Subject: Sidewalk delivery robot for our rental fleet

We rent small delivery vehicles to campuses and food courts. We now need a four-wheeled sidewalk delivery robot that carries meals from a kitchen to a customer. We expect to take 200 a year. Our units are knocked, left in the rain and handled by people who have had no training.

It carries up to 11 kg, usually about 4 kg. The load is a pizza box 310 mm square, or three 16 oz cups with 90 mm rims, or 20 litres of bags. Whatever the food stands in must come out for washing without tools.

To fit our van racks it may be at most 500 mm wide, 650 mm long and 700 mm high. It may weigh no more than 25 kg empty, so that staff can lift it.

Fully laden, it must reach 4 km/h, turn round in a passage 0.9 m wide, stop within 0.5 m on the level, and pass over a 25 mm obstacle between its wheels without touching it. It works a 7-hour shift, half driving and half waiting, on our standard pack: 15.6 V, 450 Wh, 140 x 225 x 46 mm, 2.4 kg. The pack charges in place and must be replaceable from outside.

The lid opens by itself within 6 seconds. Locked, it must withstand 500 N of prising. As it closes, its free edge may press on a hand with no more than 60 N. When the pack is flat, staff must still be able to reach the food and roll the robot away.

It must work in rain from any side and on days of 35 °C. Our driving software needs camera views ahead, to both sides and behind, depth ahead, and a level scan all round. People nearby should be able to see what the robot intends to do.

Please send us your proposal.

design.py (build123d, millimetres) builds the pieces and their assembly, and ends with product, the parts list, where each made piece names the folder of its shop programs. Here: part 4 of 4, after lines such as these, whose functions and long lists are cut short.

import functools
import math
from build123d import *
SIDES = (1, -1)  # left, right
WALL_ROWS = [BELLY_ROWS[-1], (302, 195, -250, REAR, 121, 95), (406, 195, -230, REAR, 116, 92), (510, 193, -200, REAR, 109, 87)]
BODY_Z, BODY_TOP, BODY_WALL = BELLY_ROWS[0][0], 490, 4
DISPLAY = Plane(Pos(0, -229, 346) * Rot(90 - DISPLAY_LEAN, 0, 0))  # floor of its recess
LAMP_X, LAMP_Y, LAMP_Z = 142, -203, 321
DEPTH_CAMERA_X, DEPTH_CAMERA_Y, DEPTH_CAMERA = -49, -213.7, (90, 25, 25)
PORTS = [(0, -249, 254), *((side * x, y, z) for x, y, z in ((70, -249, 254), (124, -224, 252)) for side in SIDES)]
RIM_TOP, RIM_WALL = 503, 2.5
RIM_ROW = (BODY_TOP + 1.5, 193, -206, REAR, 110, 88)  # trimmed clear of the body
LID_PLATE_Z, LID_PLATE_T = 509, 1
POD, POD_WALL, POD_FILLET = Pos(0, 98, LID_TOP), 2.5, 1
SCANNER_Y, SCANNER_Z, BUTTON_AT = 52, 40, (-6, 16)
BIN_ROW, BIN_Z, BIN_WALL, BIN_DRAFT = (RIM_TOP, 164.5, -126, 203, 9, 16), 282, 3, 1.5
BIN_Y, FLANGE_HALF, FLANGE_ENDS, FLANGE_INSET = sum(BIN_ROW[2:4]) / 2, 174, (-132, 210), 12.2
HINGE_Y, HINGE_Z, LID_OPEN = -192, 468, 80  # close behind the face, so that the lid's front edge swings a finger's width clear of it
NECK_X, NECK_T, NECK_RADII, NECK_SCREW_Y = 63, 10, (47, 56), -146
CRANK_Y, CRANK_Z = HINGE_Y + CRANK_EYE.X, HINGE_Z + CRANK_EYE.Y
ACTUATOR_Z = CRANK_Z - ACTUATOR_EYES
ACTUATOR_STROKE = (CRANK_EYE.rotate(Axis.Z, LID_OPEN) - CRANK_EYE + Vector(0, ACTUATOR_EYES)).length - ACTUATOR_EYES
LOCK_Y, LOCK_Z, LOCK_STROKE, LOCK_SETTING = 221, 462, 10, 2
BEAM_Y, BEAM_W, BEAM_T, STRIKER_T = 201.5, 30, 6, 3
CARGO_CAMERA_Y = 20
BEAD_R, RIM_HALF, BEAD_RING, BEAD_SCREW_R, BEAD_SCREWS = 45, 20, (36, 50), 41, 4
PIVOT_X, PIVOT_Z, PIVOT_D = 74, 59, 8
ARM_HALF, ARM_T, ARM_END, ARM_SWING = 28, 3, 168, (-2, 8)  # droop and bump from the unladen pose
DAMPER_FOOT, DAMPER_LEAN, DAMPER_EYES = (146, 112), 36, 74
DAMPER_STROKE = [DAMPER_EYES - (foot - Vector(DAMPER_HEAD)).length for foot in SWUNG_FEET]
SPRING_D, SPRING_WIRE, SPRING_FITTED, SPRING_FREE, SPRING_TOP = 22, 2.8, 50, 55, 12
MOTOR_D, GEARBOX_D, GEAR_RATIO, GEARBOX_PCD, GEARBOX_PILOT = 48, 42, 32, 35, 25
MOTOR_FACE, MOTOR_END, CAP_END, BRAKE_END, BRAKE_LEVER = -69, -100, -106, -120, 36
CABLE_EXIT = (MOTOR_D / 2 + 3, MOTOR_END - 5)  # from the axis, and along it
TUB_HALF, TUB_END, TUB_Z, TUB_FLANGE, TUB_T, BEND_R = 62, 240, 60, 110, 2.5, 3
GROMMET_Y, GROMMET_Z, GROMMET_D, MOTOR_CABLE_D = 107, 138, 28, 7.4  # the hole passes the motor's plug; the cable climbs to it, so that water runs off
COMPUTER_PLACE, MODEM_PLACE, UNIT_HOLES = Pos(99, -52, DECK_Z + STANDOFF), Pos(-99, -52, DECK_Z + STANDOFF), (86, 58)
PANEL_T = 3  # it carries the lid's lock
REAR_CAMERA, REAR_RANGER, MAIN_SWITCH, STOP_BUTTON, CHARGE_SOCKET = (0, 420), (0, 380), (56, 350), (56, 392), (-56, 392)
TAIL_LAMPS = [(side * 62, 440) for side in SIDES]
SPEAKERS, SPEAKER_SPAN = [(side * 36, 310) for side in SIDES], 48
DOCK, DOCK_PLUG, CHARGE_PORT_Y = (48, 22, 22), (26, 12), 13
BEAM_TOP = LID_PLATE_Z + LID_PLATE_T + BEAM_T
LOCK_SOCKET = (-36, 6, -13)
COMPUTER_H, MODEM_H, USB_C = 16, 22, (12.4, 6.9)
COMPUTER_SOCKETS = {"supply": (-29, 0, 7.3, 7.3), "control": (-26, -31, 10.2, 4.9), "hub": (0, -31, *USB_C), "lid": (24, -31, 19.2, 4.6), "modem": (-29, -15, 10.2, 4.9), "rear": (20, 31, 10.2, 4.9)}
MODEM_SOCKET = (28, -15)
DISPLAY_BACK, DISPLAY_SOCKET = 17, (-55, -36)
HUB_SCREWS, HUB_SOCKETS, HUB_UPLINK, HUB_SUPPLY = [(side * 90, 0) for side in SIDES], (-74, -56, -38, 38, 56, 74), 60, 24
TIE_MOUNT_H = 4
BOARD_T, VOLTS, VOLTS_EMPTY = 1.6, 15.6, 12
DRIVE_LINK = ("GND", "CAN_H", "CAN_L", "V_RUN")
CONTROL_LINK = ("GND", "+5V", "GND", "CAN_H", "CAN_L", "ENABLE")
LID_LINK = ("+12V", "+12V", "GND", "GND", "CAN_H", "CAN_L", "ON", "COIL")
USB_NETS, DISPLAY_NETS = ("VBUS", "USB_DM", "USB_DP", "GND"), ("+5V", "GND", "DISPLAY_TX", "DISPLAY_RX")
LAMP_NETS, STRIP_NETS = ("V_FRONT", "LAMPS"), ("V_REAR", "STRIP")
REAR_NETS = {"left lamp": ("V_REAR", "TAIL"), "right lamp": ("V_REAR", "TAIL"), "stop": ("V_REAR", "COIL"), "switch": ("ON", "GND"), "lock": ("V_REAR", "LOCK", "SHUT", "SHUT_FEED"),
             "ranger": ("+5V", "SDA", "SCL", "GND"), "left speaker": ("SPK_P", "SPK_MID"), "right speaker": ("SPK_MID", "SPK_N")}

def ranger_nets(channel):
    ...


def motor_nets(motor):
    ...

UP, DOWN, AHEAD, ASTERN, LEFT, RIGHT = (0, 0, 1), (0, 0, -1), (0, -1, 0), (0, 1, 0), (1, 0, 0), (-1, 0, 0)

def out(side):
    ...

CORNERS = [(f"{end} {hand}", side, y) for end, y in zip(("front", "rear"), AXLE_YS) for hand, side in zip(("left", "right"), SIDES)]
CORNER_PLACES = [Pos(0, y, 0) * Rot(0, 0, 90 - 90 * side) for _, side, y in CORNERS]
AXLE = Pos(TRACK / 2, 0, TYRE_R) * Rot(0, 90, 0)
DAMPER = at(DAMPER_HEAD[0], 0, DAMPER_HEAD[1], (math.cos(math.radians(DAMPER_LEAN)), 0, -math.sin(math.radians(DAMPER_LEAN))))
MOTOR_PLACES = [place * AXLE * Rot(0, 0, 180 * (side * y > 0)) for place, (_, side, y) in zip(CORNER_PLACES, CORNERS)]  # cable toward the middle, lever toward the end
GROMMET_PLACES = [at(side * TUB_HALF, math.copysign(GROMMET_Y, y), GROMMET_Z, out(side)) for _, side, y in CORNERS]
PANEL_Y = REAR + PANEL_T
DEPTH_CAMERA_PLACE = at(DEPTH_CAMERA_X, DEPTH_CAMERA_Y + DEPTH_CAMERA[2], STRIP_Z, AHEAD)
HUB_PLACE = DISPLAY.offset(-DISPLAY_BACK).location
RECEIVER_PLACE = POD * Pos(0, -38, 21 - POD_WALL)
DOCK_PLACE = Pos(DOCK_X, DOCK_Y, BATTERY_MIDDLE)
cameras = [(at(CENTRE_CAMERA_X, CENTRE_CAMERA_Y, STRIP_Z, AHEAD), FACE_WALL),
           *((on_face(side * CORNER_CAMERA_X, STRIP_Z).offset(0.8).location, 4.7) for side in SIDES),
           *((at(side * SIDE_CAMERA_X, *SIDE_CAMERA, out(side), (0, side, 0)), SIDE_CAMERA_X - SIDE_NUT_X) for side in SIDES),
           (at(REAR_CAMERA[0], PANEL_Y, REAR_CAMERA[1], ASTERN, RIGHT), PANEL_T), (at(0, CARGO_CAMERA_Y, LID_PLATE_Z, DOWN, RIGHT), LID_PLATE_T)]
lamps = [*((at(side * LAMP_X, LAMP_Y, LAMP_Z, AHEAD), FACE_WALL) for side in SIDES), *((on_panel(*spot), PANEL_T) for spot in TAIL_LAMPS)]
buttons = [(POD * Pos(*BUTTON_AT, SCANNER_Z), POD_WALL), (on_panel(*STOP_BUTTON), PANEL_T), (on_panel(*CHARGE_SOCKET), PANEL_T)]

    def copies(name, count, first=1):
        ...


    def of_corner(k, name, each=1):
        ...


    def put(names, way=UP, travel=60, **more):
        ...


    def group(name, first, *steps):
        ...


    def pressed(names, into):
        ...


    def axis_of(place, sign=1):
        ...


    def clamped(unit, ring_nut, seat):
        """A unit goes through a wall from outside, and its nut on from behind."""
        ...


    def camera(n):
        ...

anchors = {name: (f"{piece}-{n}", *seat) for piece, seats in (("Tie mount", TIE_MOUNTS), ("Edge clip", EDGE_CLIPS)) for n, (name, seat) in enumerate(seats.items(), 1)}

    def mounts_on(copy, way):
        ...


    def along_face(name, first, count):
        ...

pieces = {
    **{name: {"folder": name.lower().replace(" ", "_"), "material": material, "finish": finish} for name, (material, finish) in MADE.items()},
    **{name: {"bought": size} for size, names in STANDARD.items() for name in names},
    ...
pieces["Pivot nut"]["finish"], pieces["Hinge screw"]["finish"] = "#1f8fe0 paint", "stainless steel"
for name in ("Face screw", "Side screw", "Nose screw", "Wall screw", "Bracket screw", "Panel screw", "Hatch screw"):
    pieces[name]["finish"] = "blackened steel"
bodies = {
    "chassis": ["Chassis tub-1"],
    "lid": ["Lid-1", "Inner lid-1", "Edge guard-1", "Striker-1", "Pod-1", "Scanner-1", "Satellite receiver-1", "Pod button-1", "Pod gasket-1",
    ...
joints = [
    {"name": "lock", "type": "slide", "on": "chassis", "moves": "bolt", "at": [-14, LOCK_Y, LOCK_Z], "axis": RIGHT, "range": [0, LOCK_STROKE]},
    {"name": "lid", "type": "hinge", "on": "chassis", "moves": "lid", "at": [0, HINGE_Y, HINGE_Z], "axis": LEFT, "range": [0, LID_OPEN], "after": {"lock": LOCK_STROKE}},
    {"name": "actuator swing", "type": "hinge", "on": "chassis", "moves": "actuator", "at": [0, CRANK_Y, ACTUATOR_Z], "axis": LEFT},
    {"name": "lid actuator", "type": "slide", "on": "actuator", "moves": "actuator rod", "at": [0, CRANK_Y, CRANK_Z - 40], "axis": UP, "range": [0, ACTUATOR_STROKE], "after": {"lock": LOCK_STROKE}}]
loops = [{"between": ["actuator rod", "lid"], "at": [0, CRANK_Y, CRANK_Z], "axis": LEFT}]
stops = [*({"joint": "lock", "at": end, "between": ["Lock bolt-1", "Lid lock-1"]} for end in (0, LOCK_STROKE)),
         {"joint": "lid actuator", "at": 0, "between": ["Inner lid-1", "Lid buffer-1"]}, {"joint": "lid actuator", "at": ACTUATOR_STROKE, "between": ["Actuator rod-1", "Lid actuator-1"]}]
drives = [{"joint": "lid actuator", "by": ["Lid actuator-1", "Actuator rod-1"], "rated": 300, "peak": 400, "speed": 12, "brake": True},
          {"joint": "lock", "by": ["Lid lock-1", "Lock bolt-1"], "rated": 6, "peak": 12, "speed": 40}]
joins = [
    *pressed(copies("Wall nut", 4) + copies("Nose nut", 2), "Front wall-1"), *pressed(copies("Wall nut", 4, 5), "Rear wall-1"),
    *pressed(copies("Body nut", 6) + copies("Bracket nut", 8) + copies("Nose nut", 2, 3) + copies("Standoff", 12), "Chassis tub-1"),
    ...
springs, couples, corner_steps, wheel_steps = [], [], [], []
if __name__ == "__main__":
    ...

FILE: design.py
    for k, ((corner, side, y), place) in enumerate(zip(CORNERS, CORNER_PLACES)):
        def one(name):
            return f"{name}-{k + 1}"

        def spot(where):
            return list((place * where).position)

        outward, inward, along, against = out(side), out(-side), (0, side, 0), (0, -side, 0)
        pins, clips, spacers = of_corner(k, "Damper pin", 2), of_corner(k, "Damper clip", 4), of_corner(k, "Damper spacer", 4)
        bushes, nuts, rings, ring_screws = of_corner(k, "Pivot bush", 2), of_corner(k, "Pivot nut", 2), of_corner(k, "Bead ring", 2), of_corner(k, "Bead screw", 2 * BEAD_SCREWS)
        cheeks = of_corner(k, "Arm cheek", 2)
        outers, inners = ([one(f"{bearing} bearing {race}") for bearing in ("Wheel", "Inboard")] for race in ("outer", "inner"))
        arm, wheel, rotor, damper, rod = (f"{corner} {part}" for part in ("arm", "wheel", "rotor", "damper", "damper rod"))
        bodies[arm] = [*map(one, ("Motor plate", "Arm floor", "Gearbox", "Motor stator", "Hall sensor cap", "Motor brake", "Bearing carrier", "Pilot sleeve", "Axle seal")),
                       *cheeks, *bushes, *outers, *of_corner(k, "Carrier screw", 4), pins[1], *clips[2:]]
        bodies[wheel] = [*map(one, ("Tyre", "Tyre fill", "Bead tube", "Wheel rim", "Wheel hub", "Hub cap", "Hub screw", "Axle", "Axle key", "Gearbox output")), *inners, *rings, *ring_screws]
        bodies[rotor], bodies[damper], bodies[rod] = [one("Motor rotor")], [one("Damper"), one("Damper spring"), *spacers[:2]], [one("Damper rod"), one("Bump rubber"), *spacers[2:]]
        joints += [
            {"name": arm, "type": "hinge", "on": "chassis", "moves": arm, "at": spot(Pos(PIVOT_X, 0, PIVOT_Z)), "axis": against, "range": ARM_SWING, "holds_by": "load"},  # the coil-over carries it; it droops where the road falls away
            {"name": wheel, "type": "hinge", "on": arm, "moves": wheel, "at": spot(AXLE), "axis": LEFT},
            {"name": rotor, "type": "hinge", "on": arm, "moves": rotor, "at": spot(AXLE * Pos(0, 0, MOTOR_FACE)), "axis": LEFT},
            {"name": damper, "type": "hinge", "on": "chassis", "moves": damper, "at": spot(DAMPER), "axis": against},
            {"name": rod, "type": "slide", "on": damper, "moves": rod, "at": spot(DAMPER * Pos(0, 0, 40)), "axis": axis_of(place * DAMPER, -1), "range": DAMPER_STROKE}]
        loops.append({"between": [rod, arm], "at": spot(DAMPER * Pos(0, 0, DAMPER_EYES)), "axis": against})
        stops += [{"joint": arm, "at": end, "between": [one(name), one("Damper")]} for end, name in zip(ARM_SWING, ("Damper rod", "Bump rubber"))]
        springs.append({"copy": one("Damper spring"), "from": [damper, spot(DAMPER * Pos(0, 0, SPRING_TOP))], "to": [rod, spot(DAMPER * Pos(0, 0, SPRING_TOP + SPRING_FITTED))]})
        couples.append({"follows": rotor, "drive": wheel, "ratio": GEAR_RATIO, "between": [one("Motor rotor"), one("Gearbox output")], "unit": True})
        drives.append({"joint": wheel, "by": [one("Motor stator"), one("Motor rotor")], "rated": 3.6, "peak": 5, "speed": 900, "brake": True})
        joins += [*([bush, cheek, "press"] for bush, cheek in zip(bushes, cheeks)), [one("Axle seal"), one("Bearing carrier"), "press"],
                  *([cheek, one(plate), "weld"] for cheek in cheeks for plate in ("Motor plate", "Arm floor")),  # TIG, from outside
                  *pressed(spacers[:2], one("Damper")), *pressed(spacers[2:], one("Damper rod")), *([one("Tyre"), one(core), "overmould"] for core in ("Tyre fill", "Bead tube")),
                  *pressed(outers, one("Bearing carrier")), *pressed(inners, one("Axle"))]  # light press fits, M7 and js5, held between shoulders by the screws
        corner_steps += [
            put(one("Damper bracket"), outward), put(of_corner(k, "Bracket screw", 2), outward),
            group(f"{corner} axle", one("Axle"), put([outers[1], inners[1]], inward, 20)),
            group(f"{corner} carrier", one("Bearing carrier"), put([outers[0], inners[0]], inward, 40),
                  put(f"@{corner} axle", inward), put(one("Pilot sleeve"), inward, 20), put(one("Axle seal"), outward, 20)),
            group(f"{corner} drive", one("Motor plate"), put(cheeks, inward, 20), put(one("Arm floor"), DOWN, 20), put(bushes[0], along, 20), put(bushes[1], against, 20),
                  put([*map(one, ("Gearbox", "Gearbox output", "Motor stator", "Motor rotor", "Hall sensor cap", "Motor brake"))], inward, 130),
                  put(f"@{corner} carrier", outward), put(of_corner(k, "Carrier screw", 4), outward),
                  put(one("Axle key"), DOWN, 30), put(one("Wheel hub"), outward, 30)),
            put(f"@{corner} drive", outward), put(one("Pivot pin"), AHEAD if y < 0 else ASTERN, 120), put(nuts[0], along, 20), put(nuts[1], against, 20),
            {"group": damper, "steps": [{"put": [*map(one, ("Damper", "Damper rod", "Damper spring", "Bump rubber"))]}, put(spacers[::2], along, 20), put(spacers[1::2], against, 20)]},
            put(f"@{damper}", outward, 140),
            put(pins, ASTERN if y < 0 else AHEAD, 70), put(clips, outward, 15), put(one("Grommet"), outward, 10)]
        wheel_steps += [
            group(f"{corner} tyre", one("Bead tube"), put(one("Tyre fill"), inward), {"put": [one("Tyre")], "in_place": "poured"}),
            group(wheel, one("Wheel rim"), put(f"@{corner} tyre", inward), put(rings[0], outward, 20), put(rings[1], inward, 20),
                  put(ring_screws[:BEAD_SCREWS], outward, 20), put(ring_screws[BEAD_SCREWS:], inward, 20)),
            put(f"@{wheel}", outward), put(one("Hub cap"), outward, 20), put(one("Hub screw"), outward, 20)]

    def wall_fixings(name, first, sign):
        return [put(copies(name, 2, first + 2 * n), out(side * sign), 20) for n, side in enumerate(SIDES)]

    order = [
        {"put": ["Chassis tub-1"]}, put(copies("Body nut", 6) + copies("Standoff", 12), DOWN, 20), put(copies("Nose nut", 2, 3), UP, 20),
        *(put(of_corner(k, "Bracket nut", 2), out(-side), 20) for k, (_, side, _) in enumerate(CORNERS)),
        *(step for k in range(4) for step in (group(f"cross member {k + 1}", f"Cross member-{k + 1}", put(of_corner(k, "Cross member dowel", 2), UP, 20)), put(f"@cross member {k + 1}", DOWN, 30))),
        put(copies("Cross member screw", 8), UP, 130),
        put(["Power board-1", *copies("Drive board", 2)], UP, 120), put(copies("Board screw", 12), UP, 120),
        group("nose", "Front wall-1", *wall_fixings("Wall nut", 1, -1), put(copies("Nose nut", 2), ASTERN), put("Nose plate-1", AHEAD), put(copies("Nose screw", 2), AHEAD),
              put(copies("Bumper post", 2), AHEAD), put("Skid plate-1", AHEAD), put("Bumper-1", AHEAD), put(copies("Bumper screw", 2), ASTERN, 90)),
        {"put": ["@nose"], "path": [[0, -50, 0]]}, *wall_fixings("Wall screw", 1, 1), put(copies("Nose screw", 2, 3), DOWN, 20),
        group("tail", "Rear wall-1", *wall_fixings("Wall nut", 5, -1)), put("@tail", ASTERN), *wall_fixings("Wall screw", 5, 1),
        *corner_steps,
        *wheel_steps,
        group("shell", "Body-1", *along_face("Face insert", 0, 16), put(copies("Side insert", 2), LEFT, 20), put(copies("Side insert", 2, 3), RIGHT, 20),
              put(copies("Panel insert", 8), ASTERN, 20), put(copies("Panel insert", 2, 9), UP, 20)),
        put("@shell"), put(copies("Body sleeve", 6), UP, 330),
        group("deck", "Floor deck-1", put(copies("Standoff", 16, 13), DOWN, 20), put("Deck gasket-1", DOWN, 20), put(["Control board-1", "Lid board-1"]), put(copies("Board screw", 8, 13)),
              *(put(mounts_on("Floor deck-1", way), way, 15) for way in (AHEAD, ASTERN))),
        put("@deck", UP, 330),
        group("cage", "Battery cage-1", put(copies("Battery rail", 2), DOWN), put(copies("Rail screw", 3), LEFT), put(copies("Rail screw", 3, 4), RIGHT),
              put("Battery dock-1", DOWN, 100), put(copies("Dock screw", 2), AHEAD, 20), put("Bin cushion-1"), *(put(mounts_on("Battery cage-1", way), way) for way in (LEFT, RIGHT, UP))),
        {"put": ["@cage"], "path": [[0, 0, 120], [0, -50, 0], [0, 0, 210]]}, put(copies("Body bolt", 4), UP, 330),
        group("band", "Sensor band-1", put(copies("Rangefinder", 5), ASTERN), put(copies("Rangefinder screw", 10), ASTERN)),
        put("@band", AHEAD), *along_face("Face screw", 10, 6),
        group("face", "Fascia-1", put("Display window-1", axis_of(DISPLAY.location), 30), put("Display-1", axis_of(DISPLAY.location, -1), 90),
              put(copies("Display screw", 4), axis_of(DISPLAY.location, -1), 90), put("USB hub-1", axis_of(DISPLAY.location, -1), 90), put(copies("USB hub screw", 2), axis_of(DISPLAY.location, -1), 90),
              *clamped("Head lamp-1", "Lamp nut-1", lamps[0]), *clamped("Head lamp-2", "Lamp nut-2", lamps[1])),
        put("@face", AHEAD, 120), *along_face("Face screw", 0, 4),
        group("strip", "Camera strip-1", put("Depth gasket-1", ASTERN), *camera(1), *camera(2), *camera(3),
              put("Depth camera-1", ASTERN), put("Camera bar-1", ASTERN), put(copies("Depth camera screw", 2) + copies("Camera bar screw", 2), ASTERN)),
        put("@strip", AHEAD, 100), *along_face("Face screw", 4, 6),
        group("left eye", "Left camera plate-1", *camera(4)), put("@left eye", LEFT), put(copies("Side screw", 2), LEFT),
        group("right eye", "Right camera plate-1", *camera(5)), put("@right eye", RIGHT), put(copies("Side screw", 2, 3), RIGHT),
        *(group(f"block {n}", f"Bearing block-{n}", put([f"Lid bearing outer-{n}", f"Lid bearing inner-{n}"], out(-side), 20)) for n, side in enumerate(SIDES, 1)),
        group("bulkhead", "Bulkhead-1", put(copies("Hood nut", 2), ASTERN, 20)),
        group("lid drive", "Lid shaft-1", put("Shaft bush-1", LEFT, 120), put("Actuator spine-1", LEFT, 120), put("Lid crank-1", LEFT, 120), put("Lid crank-2", RIGHT, 120),
              put("Stop pin-1", RIGHT, 40),
              *(put(f"{name}-{n}", out(side), 120) for name in ("Neck spacer", "Goose neck", "End spacer") for n, side in enumerate(SIDES, 1)), put(copies("Lever set screw", 4), AHEAD, 20),
              put(["Lid actuator-1", "Actuator rod-1"], ASTERN), put(["Actuator pin-1", "Crank pin-1"], LEFT, 40), put(copies("Actuator clip", 4), AHEAD, 20),
              put("@block 1", LEFT, 20), put("@block 2", RIGHT, 20), put("@bulkhead", ASTERN), put(mounts_on("Bulkhead-1", AHEAD), AHEAD),
              put(copies("Bulkhead screw", 6) + mounts_on("Bulkhead-1", ASTERN), ASTERN), put(mounts_on("Bulkhead-1", DOWN), DOWN, 15),
              put("Drip hood-1", AHEAD), put(copies("Hood screw", 2), AHEAD, 20)),
        {"put": ["@lid drive"], "path": [[0, 66, 0], [0, 0, 330]]}, put(copies("Body bolt", 2, 5), UP, 330),
        put("Heat block-1", UP, 330), put(copies("Heat block screw", 2), DOWN, 20), put("Thermal pad-1", UP, 330), put(["Computer-1", "Modem-1"], UP, 330), put(copies("Unit screw", 8), UP, 330),
        group("back", "Rear panel-1", put(copies("Hatch nut", 4), AHEAD, 20), put(copies("Lock stud", 2), ASTERN, 20), *clamped("Charge socket-1", "Panel nut-10", buttons[2]),
              *camera(6), *clamped("Tail lamp-1", "Lamp nut-3", lamps[2]), *clamped("Tail lamp-2", "Lamp nut-4", lamps[3]),
              *clamped("Stop button-1", "Panel nut-9", buttons[1]), put("Main switch-1", ASTERN, 30), put(["Lid lock-1", "Lock bolt-1"], AHEAD, 30),
              put(["Rangefinder-6", *copies("Speaker", 2)], AHEAD, 30), put(copies("Speaker screw", 4) + copies("Rear sensor screw", 2), ASTERN, 30),
              put(copies("Rear sensor nut", 2) + copies("Lock nut", 2) + mounts_on("Rear panel-1", AHEAD), AHEAD, 30)),
        put("@back", ASTERN), put(copies("Panel screw", 8), ASTERN, 30),
        group("rim", "Blue rim-1", put(["Light strip-1", *copies("Rim spacer", 6)], DOWN, 20), put(["Lid seal-1", *copies("Lid buffer", 2)], UP, 20)),
        put(copies("Rim post", 2)), put("@rim"), put(copies("Rim screw", 2) + copies("Rear rim screw", 2)),
        group("pod", "Pod-1", put("Scanner-1"), put(copies("Scanner screw", 2), DOWN), *clamped("Pod button-1", "Panel nut-8", buttons[0]), put("Satellite receiver-1", DOWN)),
        group("lining", "Inner lid-1", *camera(7), put("Edge guard-1", AHEAD, 10), put(mounts_on("Inner lid-1", UP), UP, 20)),
        group("catch", "Lock beam-1", put("Striker-1", UP, 70), put(copies("Striker screw", 2))),
        *(group(f"rail {n}", f"Lid rail-{n}", put(f"Lid keeper-{n}", out(-side), 20), put(copies("Keeper screw", 2, 3 * n - 1), out(-side), 20)) for n, side in enumerate(SIDES, 1)),
        group("top", "Lid-1", put("Pod gasket-1"), put("@pod"), put(copies("Pod screw", 4), DOWN), put("@rail 1", DOWN), put("@rail 2", DOWN), put(copies("Lid insulation", 2), DOWN),
              put("@catch", DOWN), put("@lining", DOWN, 85), put(copies("Inner lid screw", 6) + copies("Beam screw", 2), DOWN)),
        # The lid's harness is plugged and tied in the empty bay; the lid stands on its front edge while the bin goes in
        put("Cargo bin-1", UP, 240), put("Cup holder-1", UP, 240),
        put("@top", UP, 70, aside={"Lock bolt-1": [-LOCK_STROKE, 0, 0]}), put(copies("Hinge sleeve", 2)), put(copies("Hinge screw", 2)),
        put("Battery-1", ASTERN, 250), group("hatch", "Battery hatch-1", put(["Hatch gasket-1", "Hatch pad-1", *copies("Hatch stop", 4)], AHEAD, 20)),
        put("@hatch", ASTERN, 30), put(copies("Hatch screw", 4), ASTERN, 30),
        # The actuator raises the lid for the last two screws
        *(put(f"Keeper screw-{3 * n - 2}", out(-side), 20) for n, side in enumerate(SIDES, 1))]

    # Rails
    #   BATT   15.6 V (12 empty, 17.6 full) 24 A, 33 A peak: battery, dock, Battery harness, then a 30 A fuse for the drives and a 7.5 A fuse for all else
    #   VM     15.6 V 15 A  one for each drive board, precharged, behind the contactor, whose coil runs through the stop button and a switch that the control board holds on; a chopper keeps it under 19.3 V
    #   VSW    15.6 V 7.5 A behind the main switch: both converters, the computer and the USB hub
    #   +12V   5 A, held over the pack's whole range: lid board with lock, tail lamps and light strip; behind the stop button the lid actuator, the contactor's coil and V_RUN
    #   V_RUN  12 V 0.6 A   gate drivers and brakes, by the drive buses: the stop button turns the bridges off and shuts the brakes without any controller
    #   +5V    3 A          control board, display, head lamps, front rangefinders; the other boards regulate their own, and computer and hub feed their ports
    #   V_FRONT 1.5 A, V_REAR 2 A, V_A and V_B 0.5 A: thin wires to lamps, rangefinders, lock and brakes, each behind a resettable fuse
    #   V_CHARGE 17.6 V 5 A  charge socket, Charge harness, dock, the pack's own charge port
    # Loads
    #   wheel motors (6.3 A, 8.8 A peak; the drives take at most 5.2 A, 7.2 A peak, from the pack for each), Hall sensors, brakes: bridges, inputs and switches of the drive boards, by the motor harnesses
    #   lid actuator (1.5 A): H-bridge of the lid board, by the Actuator harness; light strip: a switch of the lid board, by its own lead
    #   lock and its switch, tail lamps, loudspeakers, rear rangefinder, stop button, main switch: lid board, by the Rear harness
    #   head lamps, display: control board, by their own leads; front rangefinders: each a channel of its I2C switch
    #   cameras: USB hub or computer; scanner, satellite receiver, pod button, cargo camera: computer, by the Lid harness
    COLOURS = ("red", "white", "green", "yellow", "blue", "orange", "violet", "grey", "brown", "pink")
    MOTOR_CORES = (("yellow 0.75 mm2", 6.3), ("brown", 0.2), ("green 0.75 mm2", 6.3), ("white", 0.2), ("blue 0.75 mm2", 6.3),
                   ("red", 0.2), ("violet", 0.01), ("grey", 0.01), ("orange", 0.01), ("black", 0.2))

    def plug(board, ref, **more):
        return {"board": board, "ref": ref, **more}

    def lead(on, where, way, row=LEFT, by="lead", **more):
        return {"on": on, "by": by, "at": list(where), "out": list(way), "row": list(row), **({"pitch": 1.2} if by in ("lead", "solder") else {}), **more}

    def port(name, by="JST PH 4"):
        return lead("Computer-1", (COMPUTER_PLACE * Pos(*COMPUTER_SOCKETS[name][:2], COMPUTER_H)).position, UP, by=by, keyed="labelled")

    def hub_port(x, side, by="JST PH 4"):
        return lead("USB hub-1", (HUB_PLACE * Pos(x, side * 15, -7)).position, DISPLAY.y_dir * side, by=by, keyed="labelled")

    def tie(name, bundle=4):
        anchor, _, place = anchors[name]
        return {"tie": anchor, "at": list((place * Pos(0, 0, TIE_MOUNT_H + bundle / 2 + 0.2)).position), "along": list(Plane(place).x_dir)}

    def wires(nets, size, amps, start="a", end="b", first=1):
        """Supply wires carry amps; signals a hundredth of an amp."""
        return [[net, f"{start}.{first + n}", f"{end}.{n + 1}", f"{size} {'black' if net == 'GND' else 'red' if net.startswith(('+', 'V', 'BATT')) else COLOURS[n]}",
                 0.01 if any(word in net for word in ("CAN", "USB", "SDA", "SCL", "TX", "RX", "HALL", "ENABLE", "SHUT")) else amps] for n, net in enumerate(nets)]

    def usb_cable(start, end, amps, first=1):
        cores = [[net, str(first + n), str(n + 1), colour, amps * (net[0] != "U")] for n, (net, colour) in enumerate(zip(USB_NETS, ("red", "white", "green", "black")))]
        return {"kind": "USB cable", "d": 3, "from": start, "to": end, "cores": cores}

    def usb3_link(name, after, a, b, via, amps, **holds):
        return {"name": name, "after": after, "ends": {"a": a, "b": b}, "holds": holds, "runs": [["a", *via, "b"]], "cables": [{"kind": "USB 3 cable", "d": 3.8, "from": "a", "to": "b", "amps": amps}]}

    def link(name, after, a, b, via, nets, size=None, amps=0.1, cover="sleeve", **holds):
        """A harness with two ends; without a wire size it is a screened USB cable."""
        content = {"wires": wires(nets, size, amps)} if size else {"cables": [usb_cable("a", "b", amps)]}
        return {"name": name, "after": after, "ends": {"a": a, "b": b}, "holds": holds, "runs": [{"via": ["a", *via, "b"], **({"cover": cover} if size else {})}], **content}

    def loom(name, after, root, branches, holds, runs, size):
        """One plug that fans out to several units; branches: name, end, nets, amps."""
        firsts = [1 + sum(len(nets) for _, _, nets, _ in branches[:n]) for n in range(len(branches))]
        return {"name": name, "after": after, "ends": {"a": root, **{branch: end for branch, end, _, _ in branches}}, "holds": holds, "runs": runs,
                "wires": [wire for (branch, _, nets, amps), first in zip(branches, firsts) if nets != USB_NETS for wire in wires(nets, size, amps, "a", branch, first)],
                "cables": [usb_cable("a", branch, amps, first) for (branch, _, nets, amps), first in zip(branches, firsts) if nets == USB_NETS]}

    POWER, CONTROL, LID = "Power board-1", "Control board-1", "Lid board-1"
    harnesses = []
    for k, ((corner, side, y), place, grommet) in enumerate(zip(CORNERS, MOTOR_PLACES, GROMMET_PLACES), 1):
        motor, ref = ("A", "J3") if side * y < 0 else ("B", "J4")
        cap = Plane(place * Pos(0, *CABLE_EXIT))
        harnesses.append({
            "name": f"{corner} motor".capitalize(), "after": f"Damper clip-{4 * k}",
            "ends": {"a": plug(f"Drive board-{1 + (y > 0)}", ref, keyed="labelled"), "b": lead(f"Hall sensor cap-{k}", cap.origin, cap.y_dir, UP, pitch=0.6)},
            "holds": {"wall": {"by": f"Grommet-{k}", "at": list((grommet * Pos(0, 0, -TUB_T / 2)).position), "along": LEFT, "after": f"Grommet-{k}"}},
            "runs": [["a", 117, "wall", 106, "b"]],
            "cables": [{"kind": "10x0.14 robot cable", "d": MOTOR_CABLE_D, "from": "a", "to": "b",
                        "cores": [[net, str(pin), str(pin), *core] for pin, (net, core) in enumerate(zip(motor_nets(motor), MOTOR_CORES), 1)]}]})
    for n, (end, feed, bus, length) in enumerate((("Front", "J2", "J3", 104), ("Rear", "J4", "J5", 124)), 1):
        harnesses += [
            link(f"{end} drive supply", "Board screw-1", plug(POWER, feed, keyed="pins here, sockets at the other end"), plug(f"Drive board-{n}", "J1"), [length], ("GND", f"VM_{end.upper()}>VM"), "AWG16 silicone", 10.4, "twisted"),
            link(f"{end} drive bus", "Board screw-1", plug(POWER, bus, keyed="wired pin to pin, so either way round"), plug(f"Drive board-{n}", "J2"), [length], (*DRIVE_LINK, "GND>FRONT")[:3 + n], "AWG26", 0.3, "twisted")]
    for n, (x, y, z) in enumerate(PORTS, 1):
        harnesses.append(link(f"Rangefinder {n}", "@band", plug(CONTROL, f"J{n + 2}", keyed="labelled"), lead(f"Rangefinder-{n}", (x, y + 12, z), ASTERN, by="JST GH 4", keyed="labelled"),
                              [round(100 + abs(x) / 4)], ranger_nets(n), "AWG28", 0.07))
    for n, side in enumerate(SIDES, 1):
        harnesses.append(link(f"Head lamp {n}", "@face", plug(CONTROL, f"J{n + 7}"), lead(f"Head lamp-{n}", (side * LAMP_X, LAMP_Y + 11, LAMP_Z), ASTERN),
                              [64, "flange", 148], LAMP_NETS, "AWG26", 0.3, flange=tie(f"lamp {side}", 2.5)))

    def camera_lead(n, way):
        seat = Plane(cameras[n - 1][0]).offset(-14.5)
        way = (Vector(way) - seat.z_dir * seat.z_dir.dot(Vector(way))).normalized()
        return lead(f"Camera-{n}", seat.origin + way * 5, way, way.cross(seat.z_dir), pitch=0.8)

    for n, socket, length in ((1, 3, 86), (2, 4, 124), (3, 1, 124)):
        harnesses.append(link(f"Camera {n}", "Side screw-4", hub_port(HUB_SOCKETS[socket], 1), camera_lead(n, DOWN), [length], USB_NETS))
    for n, socket, side in ((4, 5, 1), (5, 0, -1)):
        harnesses.append(link(f"Camera {n}", "Unit screw-1", hub_port(HUB_SOCKETS[socket], 1), camera_lead(n, DOWN), [95, "flange", 118], USB_NETS, flange=tie(f"camera {side}", 3)))

    def on_back(copy, spot, across, up, way, depth=13, **more):
        return lead(copy, (spot[0] + across, PANEL_Y - depth, spot[1] + up), way, UP if way[0] else LEFT, **more)

    def rear_plug(copy, spot, depth, by, **more):
        return on_back(copy, spot, 0, 0, AHEAD, depth, by=by, **more)

    rear_ends = {  # each unit unplugs from the loom, and each kind has a plug of its own
        **{f"{hand} lamp": (rear_plug(f"Tail lamp-{n + 1}", TAIL_LAMPS[n], 11, "JST GH 2", keyed="either lamp"), 0.05) for n, hand in enumerate(("left", "right"))},
        **{f"{hand} speaker": (rear_plug(f"Speaker-{n + 1}", SPEAKERS[n], PANEL_T + 14, "JST ZH 2", keyed="either loudspeaker"), 0.3) for n, hand in enumerate(("left", "right"))},
        "stop": (rear_plug("Stop button-1", STOP_BUTTON, 16, "JST PH 2"), 0.7), "switch": (rear_plug("Main switch-1", MAIN_SWITCH, 17.1, "spade 4.8", pitch=7), 0.01),
        "lock": (lead("Lid lock-1", Vector(0, LOCK_Y, LOCK_Z) + LOCK_SOCKET, DOWN, by="JST PH 4"), 0.7), "ranger": (rear_plug("Rangefinder-6", REAR_RANGER, PANEL_T + 12, "JST GH 4"), 0.07)}

    def camera_pair(way, mate, **more):
        """The cargo camera's own lead plugs into the lid's loom, on the inner lid."""
        return lead("Inner lid-1", (44, CARGO_CAMERA_Y + 20, LID_PLATE_Z + 5), way, by="JST PH 4", mates=mate, **more)

    neck = Vector(sum(NECK_RADII) / 2, 0).rotate(Axis.Z, -8)
    harnesses += [
        link("Battery", "@cage", plug(POWER, "J1"), lead("Battery dock-1", (DOCK_PLACE * Pos(0, 10, -DOCK[2] / 2)).position, DOWN, pitch=7.2), [92, "deck", 102], ("GND", "BATT"), "AWG12 silicone", 24, "braid",
             deck=tie("battery bar", 9)),
        link("Charge", "Panel screw-1", lead("Battery dock-1", (DOCK_PLACE * Pos(DOCK[0] / 2, CHARGE_PORT_Y)).position, LEFT, ASTERN, "Micro-Fit 2x1"), on_back("Charge socket-1", CHARGE_SOCKET, 0, -8, DOWN, pitch=2.4),
             [112, [62, -14, 260], "ahead", 138, "astern", 122, [66, 208, 288], "roof", 148, [-48, 214, 320]], ("V_CHARGE", "GND"), "AWG18 silicone", 5, **{name: tie(f"charge {name}", 5) for name in ("ahead", "astern", "roof")}),
        link("Control link", "@deck", plug(POWER, "J6"), plug(CONTROL, "J1"), [102, "deck", 102], CONTROL_LINK, "AWG22", 1.8, "braid", deck=tie("control bar", 5.2)),
        link("Lid link", "@cage", plug(POWER, "J7"), plug(LID, "J1"), [102, "deck", 138, "cage", 84], LID_LINK, "AWG20", 1.5, "braid", deck=tie("lid bar", 6.5), cage=tie("lid link", 6.5)),
        link("Display", "@face", plug(CONTROL, "J10"), lead("Display-1", (HUB_PLACE * Pos(DISPLAY_SOCKET)).position, -DISPLAY.z_dir, by="JST XH 4"), [150, [-55, -198, 226]], DISPLAY_NETS, "AWG24", 1.2),
        usb3_link("Depth camera", "Side screw-4", hub_port(HUB_SOCKETS[2], 1, "USB-C"), lead("Depth camera-1", (DEPTH_CAMERA_PLACE * Pos(0, -DEPTH_CAMERA[1] / 2, 6)).position, DOWN), [60], 0.4),
        link("Computer supply", "Unit screw-1", plug(POWER, "J8"), port("supply", "Micro-Fit 2x1"), [98, "deck", 105], ("VSW", "GND"), "AWG18", 1.8, "twisted", deck=tie("computer bar", 4.4)),
        link("Control USB", "Unit screw-1", port("control"), plug(CONTROL, "J2"), [108, [52, -116, 222]], USB_NETS),
        usb3_link("Hub USB", "Unit screw-1", port("hub", "USB-C"), hub_port(HUB_UPLINK, -1, "USB-C"), [102, "arch", 118], 0.1, arch=tie("hub arch")),
        link("Hub supply", "Unit screw-1", plug(POWER, "J9", keyed="the same supply as the computer's"), hub_port(HUB_SUPPLY, -1, "Micro-Fit 2x1"), [102, "deck", 108, "arch", 122], ("VSW", "GND"), "AWG18", 0.5, "twisted",
             deck=tie("supply bar", 4.4), arch=tie("supply arch", 4.4)),
        link("Modem USB", "Unit screw-1", port("modem"), lead("Modem-1", (MODEM_PLACE * Pos(*MODEM_SOCKET, MODEM_H)).position, UP, by="JST PH 4"), [132, "arch", 104], USB_NETS, amps=0.5,
             arch=tie("modem", 3)),
        link("Rear camera", "Panel screw-1", port("rear"), camera_lead(6, LEFT), [96, "ahead", 138, "astern", 132, [86, 224, 285], "panel", 138, [76, 226, 395]], USB_NETS,
             ahead=tie("camera ahead", 3), astern=tie("camera astern", 3), panel=tie("camera high", 3)),
        link("Actuator", "Unit screw-1", plug(LID, "J2"), lead("Lid actuator-1", (-32, CRANK_Y, ACTUATOR_Z + 19), DOWN), [122, "cage", 148, "arch", 74], ("LID_UP", "LID_DOWN"), "AWG22 silicone", 1.5,
             cage=tie("actuator"), arch=tie("actuator arch")),
        link("Light strip", "Rim screw-1", plug(LID, "J3"), lead("Light strip-1", (14 - RIM_ROW[1], 110, RIM_TOP - RIM_WALL - 2), (0.6, 0, -0.8), ASTERN), [118, "low", 104, "high", 108],
             STRIP_NETS, "AWG26", 0.35, "twisted", **{name: {"by": "tape", "on": "Body-1", "at": [BODY_WALL + 1.5 - WALL_ROWS[0][1], 110, z], "along": UP} for name, z in (("low", 295), ("high", 397))}),  # a tape made for polyethylene
        loom("Rear", "Lock nut-1", plug(LID, "J4", after="Panel screw-1"), [(name, rear_ends[name][0], nets, rear_ends[name][1]) for name, nets in REAR_NETS.items()],
             {"cage": {**tie("rear", 6), "after": "Panel screw-1"}, "riser": tie("riser", 6), "right": tie("right", 4.6), "left": tie("left", 3.6)},
             [{"via": ["a", 95, "cage", 120, [-84, 222, 275], "riser"], "cover": "braid"}, ["riser", 50, "right"], ["right", 50, "left"], ["riser", 135, "right lamp"], ["riser", 140, "lock"],
              ["right", 60, "ranger"], ["right", 58, "right speaker"], ["left", 60, "left speaker"], ["left", 65, "switch"], ["left", 80, "stop"], ["left", 125, [38, 222, 410], "left lamp"]], "AWG26"),
        link("Cargo camera", "Tie mount-17", camera_pair(ASTERN, "Lid.camera"), camera_lead(7, ASTERN), [100], USB_NETS),
        loom("Lid", "Beam screw-1", port("lid", "JST GH 14"),
             [("scanner", lead("Scanner-1", (POD * Pos(0, SCANNER_Y, SCANNER_Z)).position, DOWN, by="JST GH 4", after="Scanner screw-1", keyed="labelled"), ("VBUS", "SCAN_TX", "SCAN_RX", "GND"), 0.3),
              ("receiver", lead("Satellite receiver-1", (RECEIVER_PLACE * Pos(0, 0, -11)).position, DOWN, by="JST GH 4", after="@lining"), ("VBUS", "GNSS_TX", "GNSS_RX", "GND"), 0.08),
              ("button", lead("Pod button-1", (buttons[0][0] * Pos(0, 0, -16)).position, DOWN, by="JST PH 2", after="Panel nut-8"), ("BUTTON", "GND"), 0.01),
              ("camera", camera_pair(AHEAD, "Cargo camera.a", after="Tie mount-17"), USB_NETS, 0.1)],
             {"arch": tie("lid arch", 5.4), "bulkhead": tie("bulkhead", 5.4), **{name: {**tie(f"lid {name}", 5.4), "after": "Tie mount-17"} for name in ("edge", "middle", "pod")},
              "neck": {"tie": "Goose neck-1", "at": [NECK_X - NECK_T / 2 - 3, HINGE_Y + neck.X, HINGE_Z + neck.Y], "along": [0, -neck.Y, neck.X]}},
             [{"via": ["a", 116, "arch", 84, "bulkhead", 218, [NECK_X - 30, -165, 390], "neck", 90, "edge", 100, "middle", 100, "pod"], "cover": "braid"},
              ["pod", 125, "scanner"], ["middle", 110, "receiver"], ["pod", 95, "button"], ["middle", 56, "camera"]], "AWG28 PTFE")]

    arms = [f"{corner} arm" for corner, _, _ in CORNERS]

    product = {
        "name": "Sidewalk delivery robot", "yearly": 200,
        "pieces": pieces, "bodies": bodies, "joins": joins, "joints": joints, "stops": stops, "loops": loops, "couples": couples, "springs": springs, "drives": drives,
        "bends": [[f"Bump rubber-{k}", f"Damper-{k}"] for k in range(1, 5)],
        "rolls": {"along": AHEAD, "wheels": [[f"{corner} wheel", f"Tyre-{k}"] for k, (corner, _, _) in enumerate(CORNERS, 1)]},  # it also steers, by running its sides at different speeds
        "tools": [{"on": "Cargo bin-1", "at": [0, BIN_Y, BIN_Z + BIN_WALL], "payload_kg": 11}],
        "carries": [{"on": ["Cargo bin-1"], "newtons": 110}],
        "harnesses": harnesses, "order": order,
        "spec": {"size": [439, 548, 610], "grams": 20500, "volts": VOLTS, "run_hours": 7,  # 450 Wh: half the shift driving at 79 W, half waiting at 47 W with everything on, which sleep has to halve; 5.7 h without a halt
                 "loads": [{"on": "Lock beam-1", "newtons": 500, "way": UP, "at": [0, BEAM_Y, BEAM_TOP]}]},  # prising at the locked lid
        "show": [{"light": True, "seconds": 0.3}, {"move": {"roll": 400}, "seconds": 1.6},
                 {"move": dict.fromkeys(arms[:2], 6), "seconds": 0.3}, {"move": {**dict.fromkeys(arms[:2], 0), **dict.fromkeys(arms[2:], 6)}, "seconds": 0.3},
                 {"move": dict.fromkeys(arms[2:], 0), "seconds": 0.3}, {"move": {"lock": LOCK_STROKE}, "seconds": 0.3},
                 {"move": {"lid actuator": ACTUATOR_STROKE}, "seconds": 2}, {"move": {"lid actuator": 0}, "seconds": 1.6},
                 {"move": {"lock": 0}, "seconds": 0.3}, {"move": {"roll": 0}, "seconds": 1.2}]}
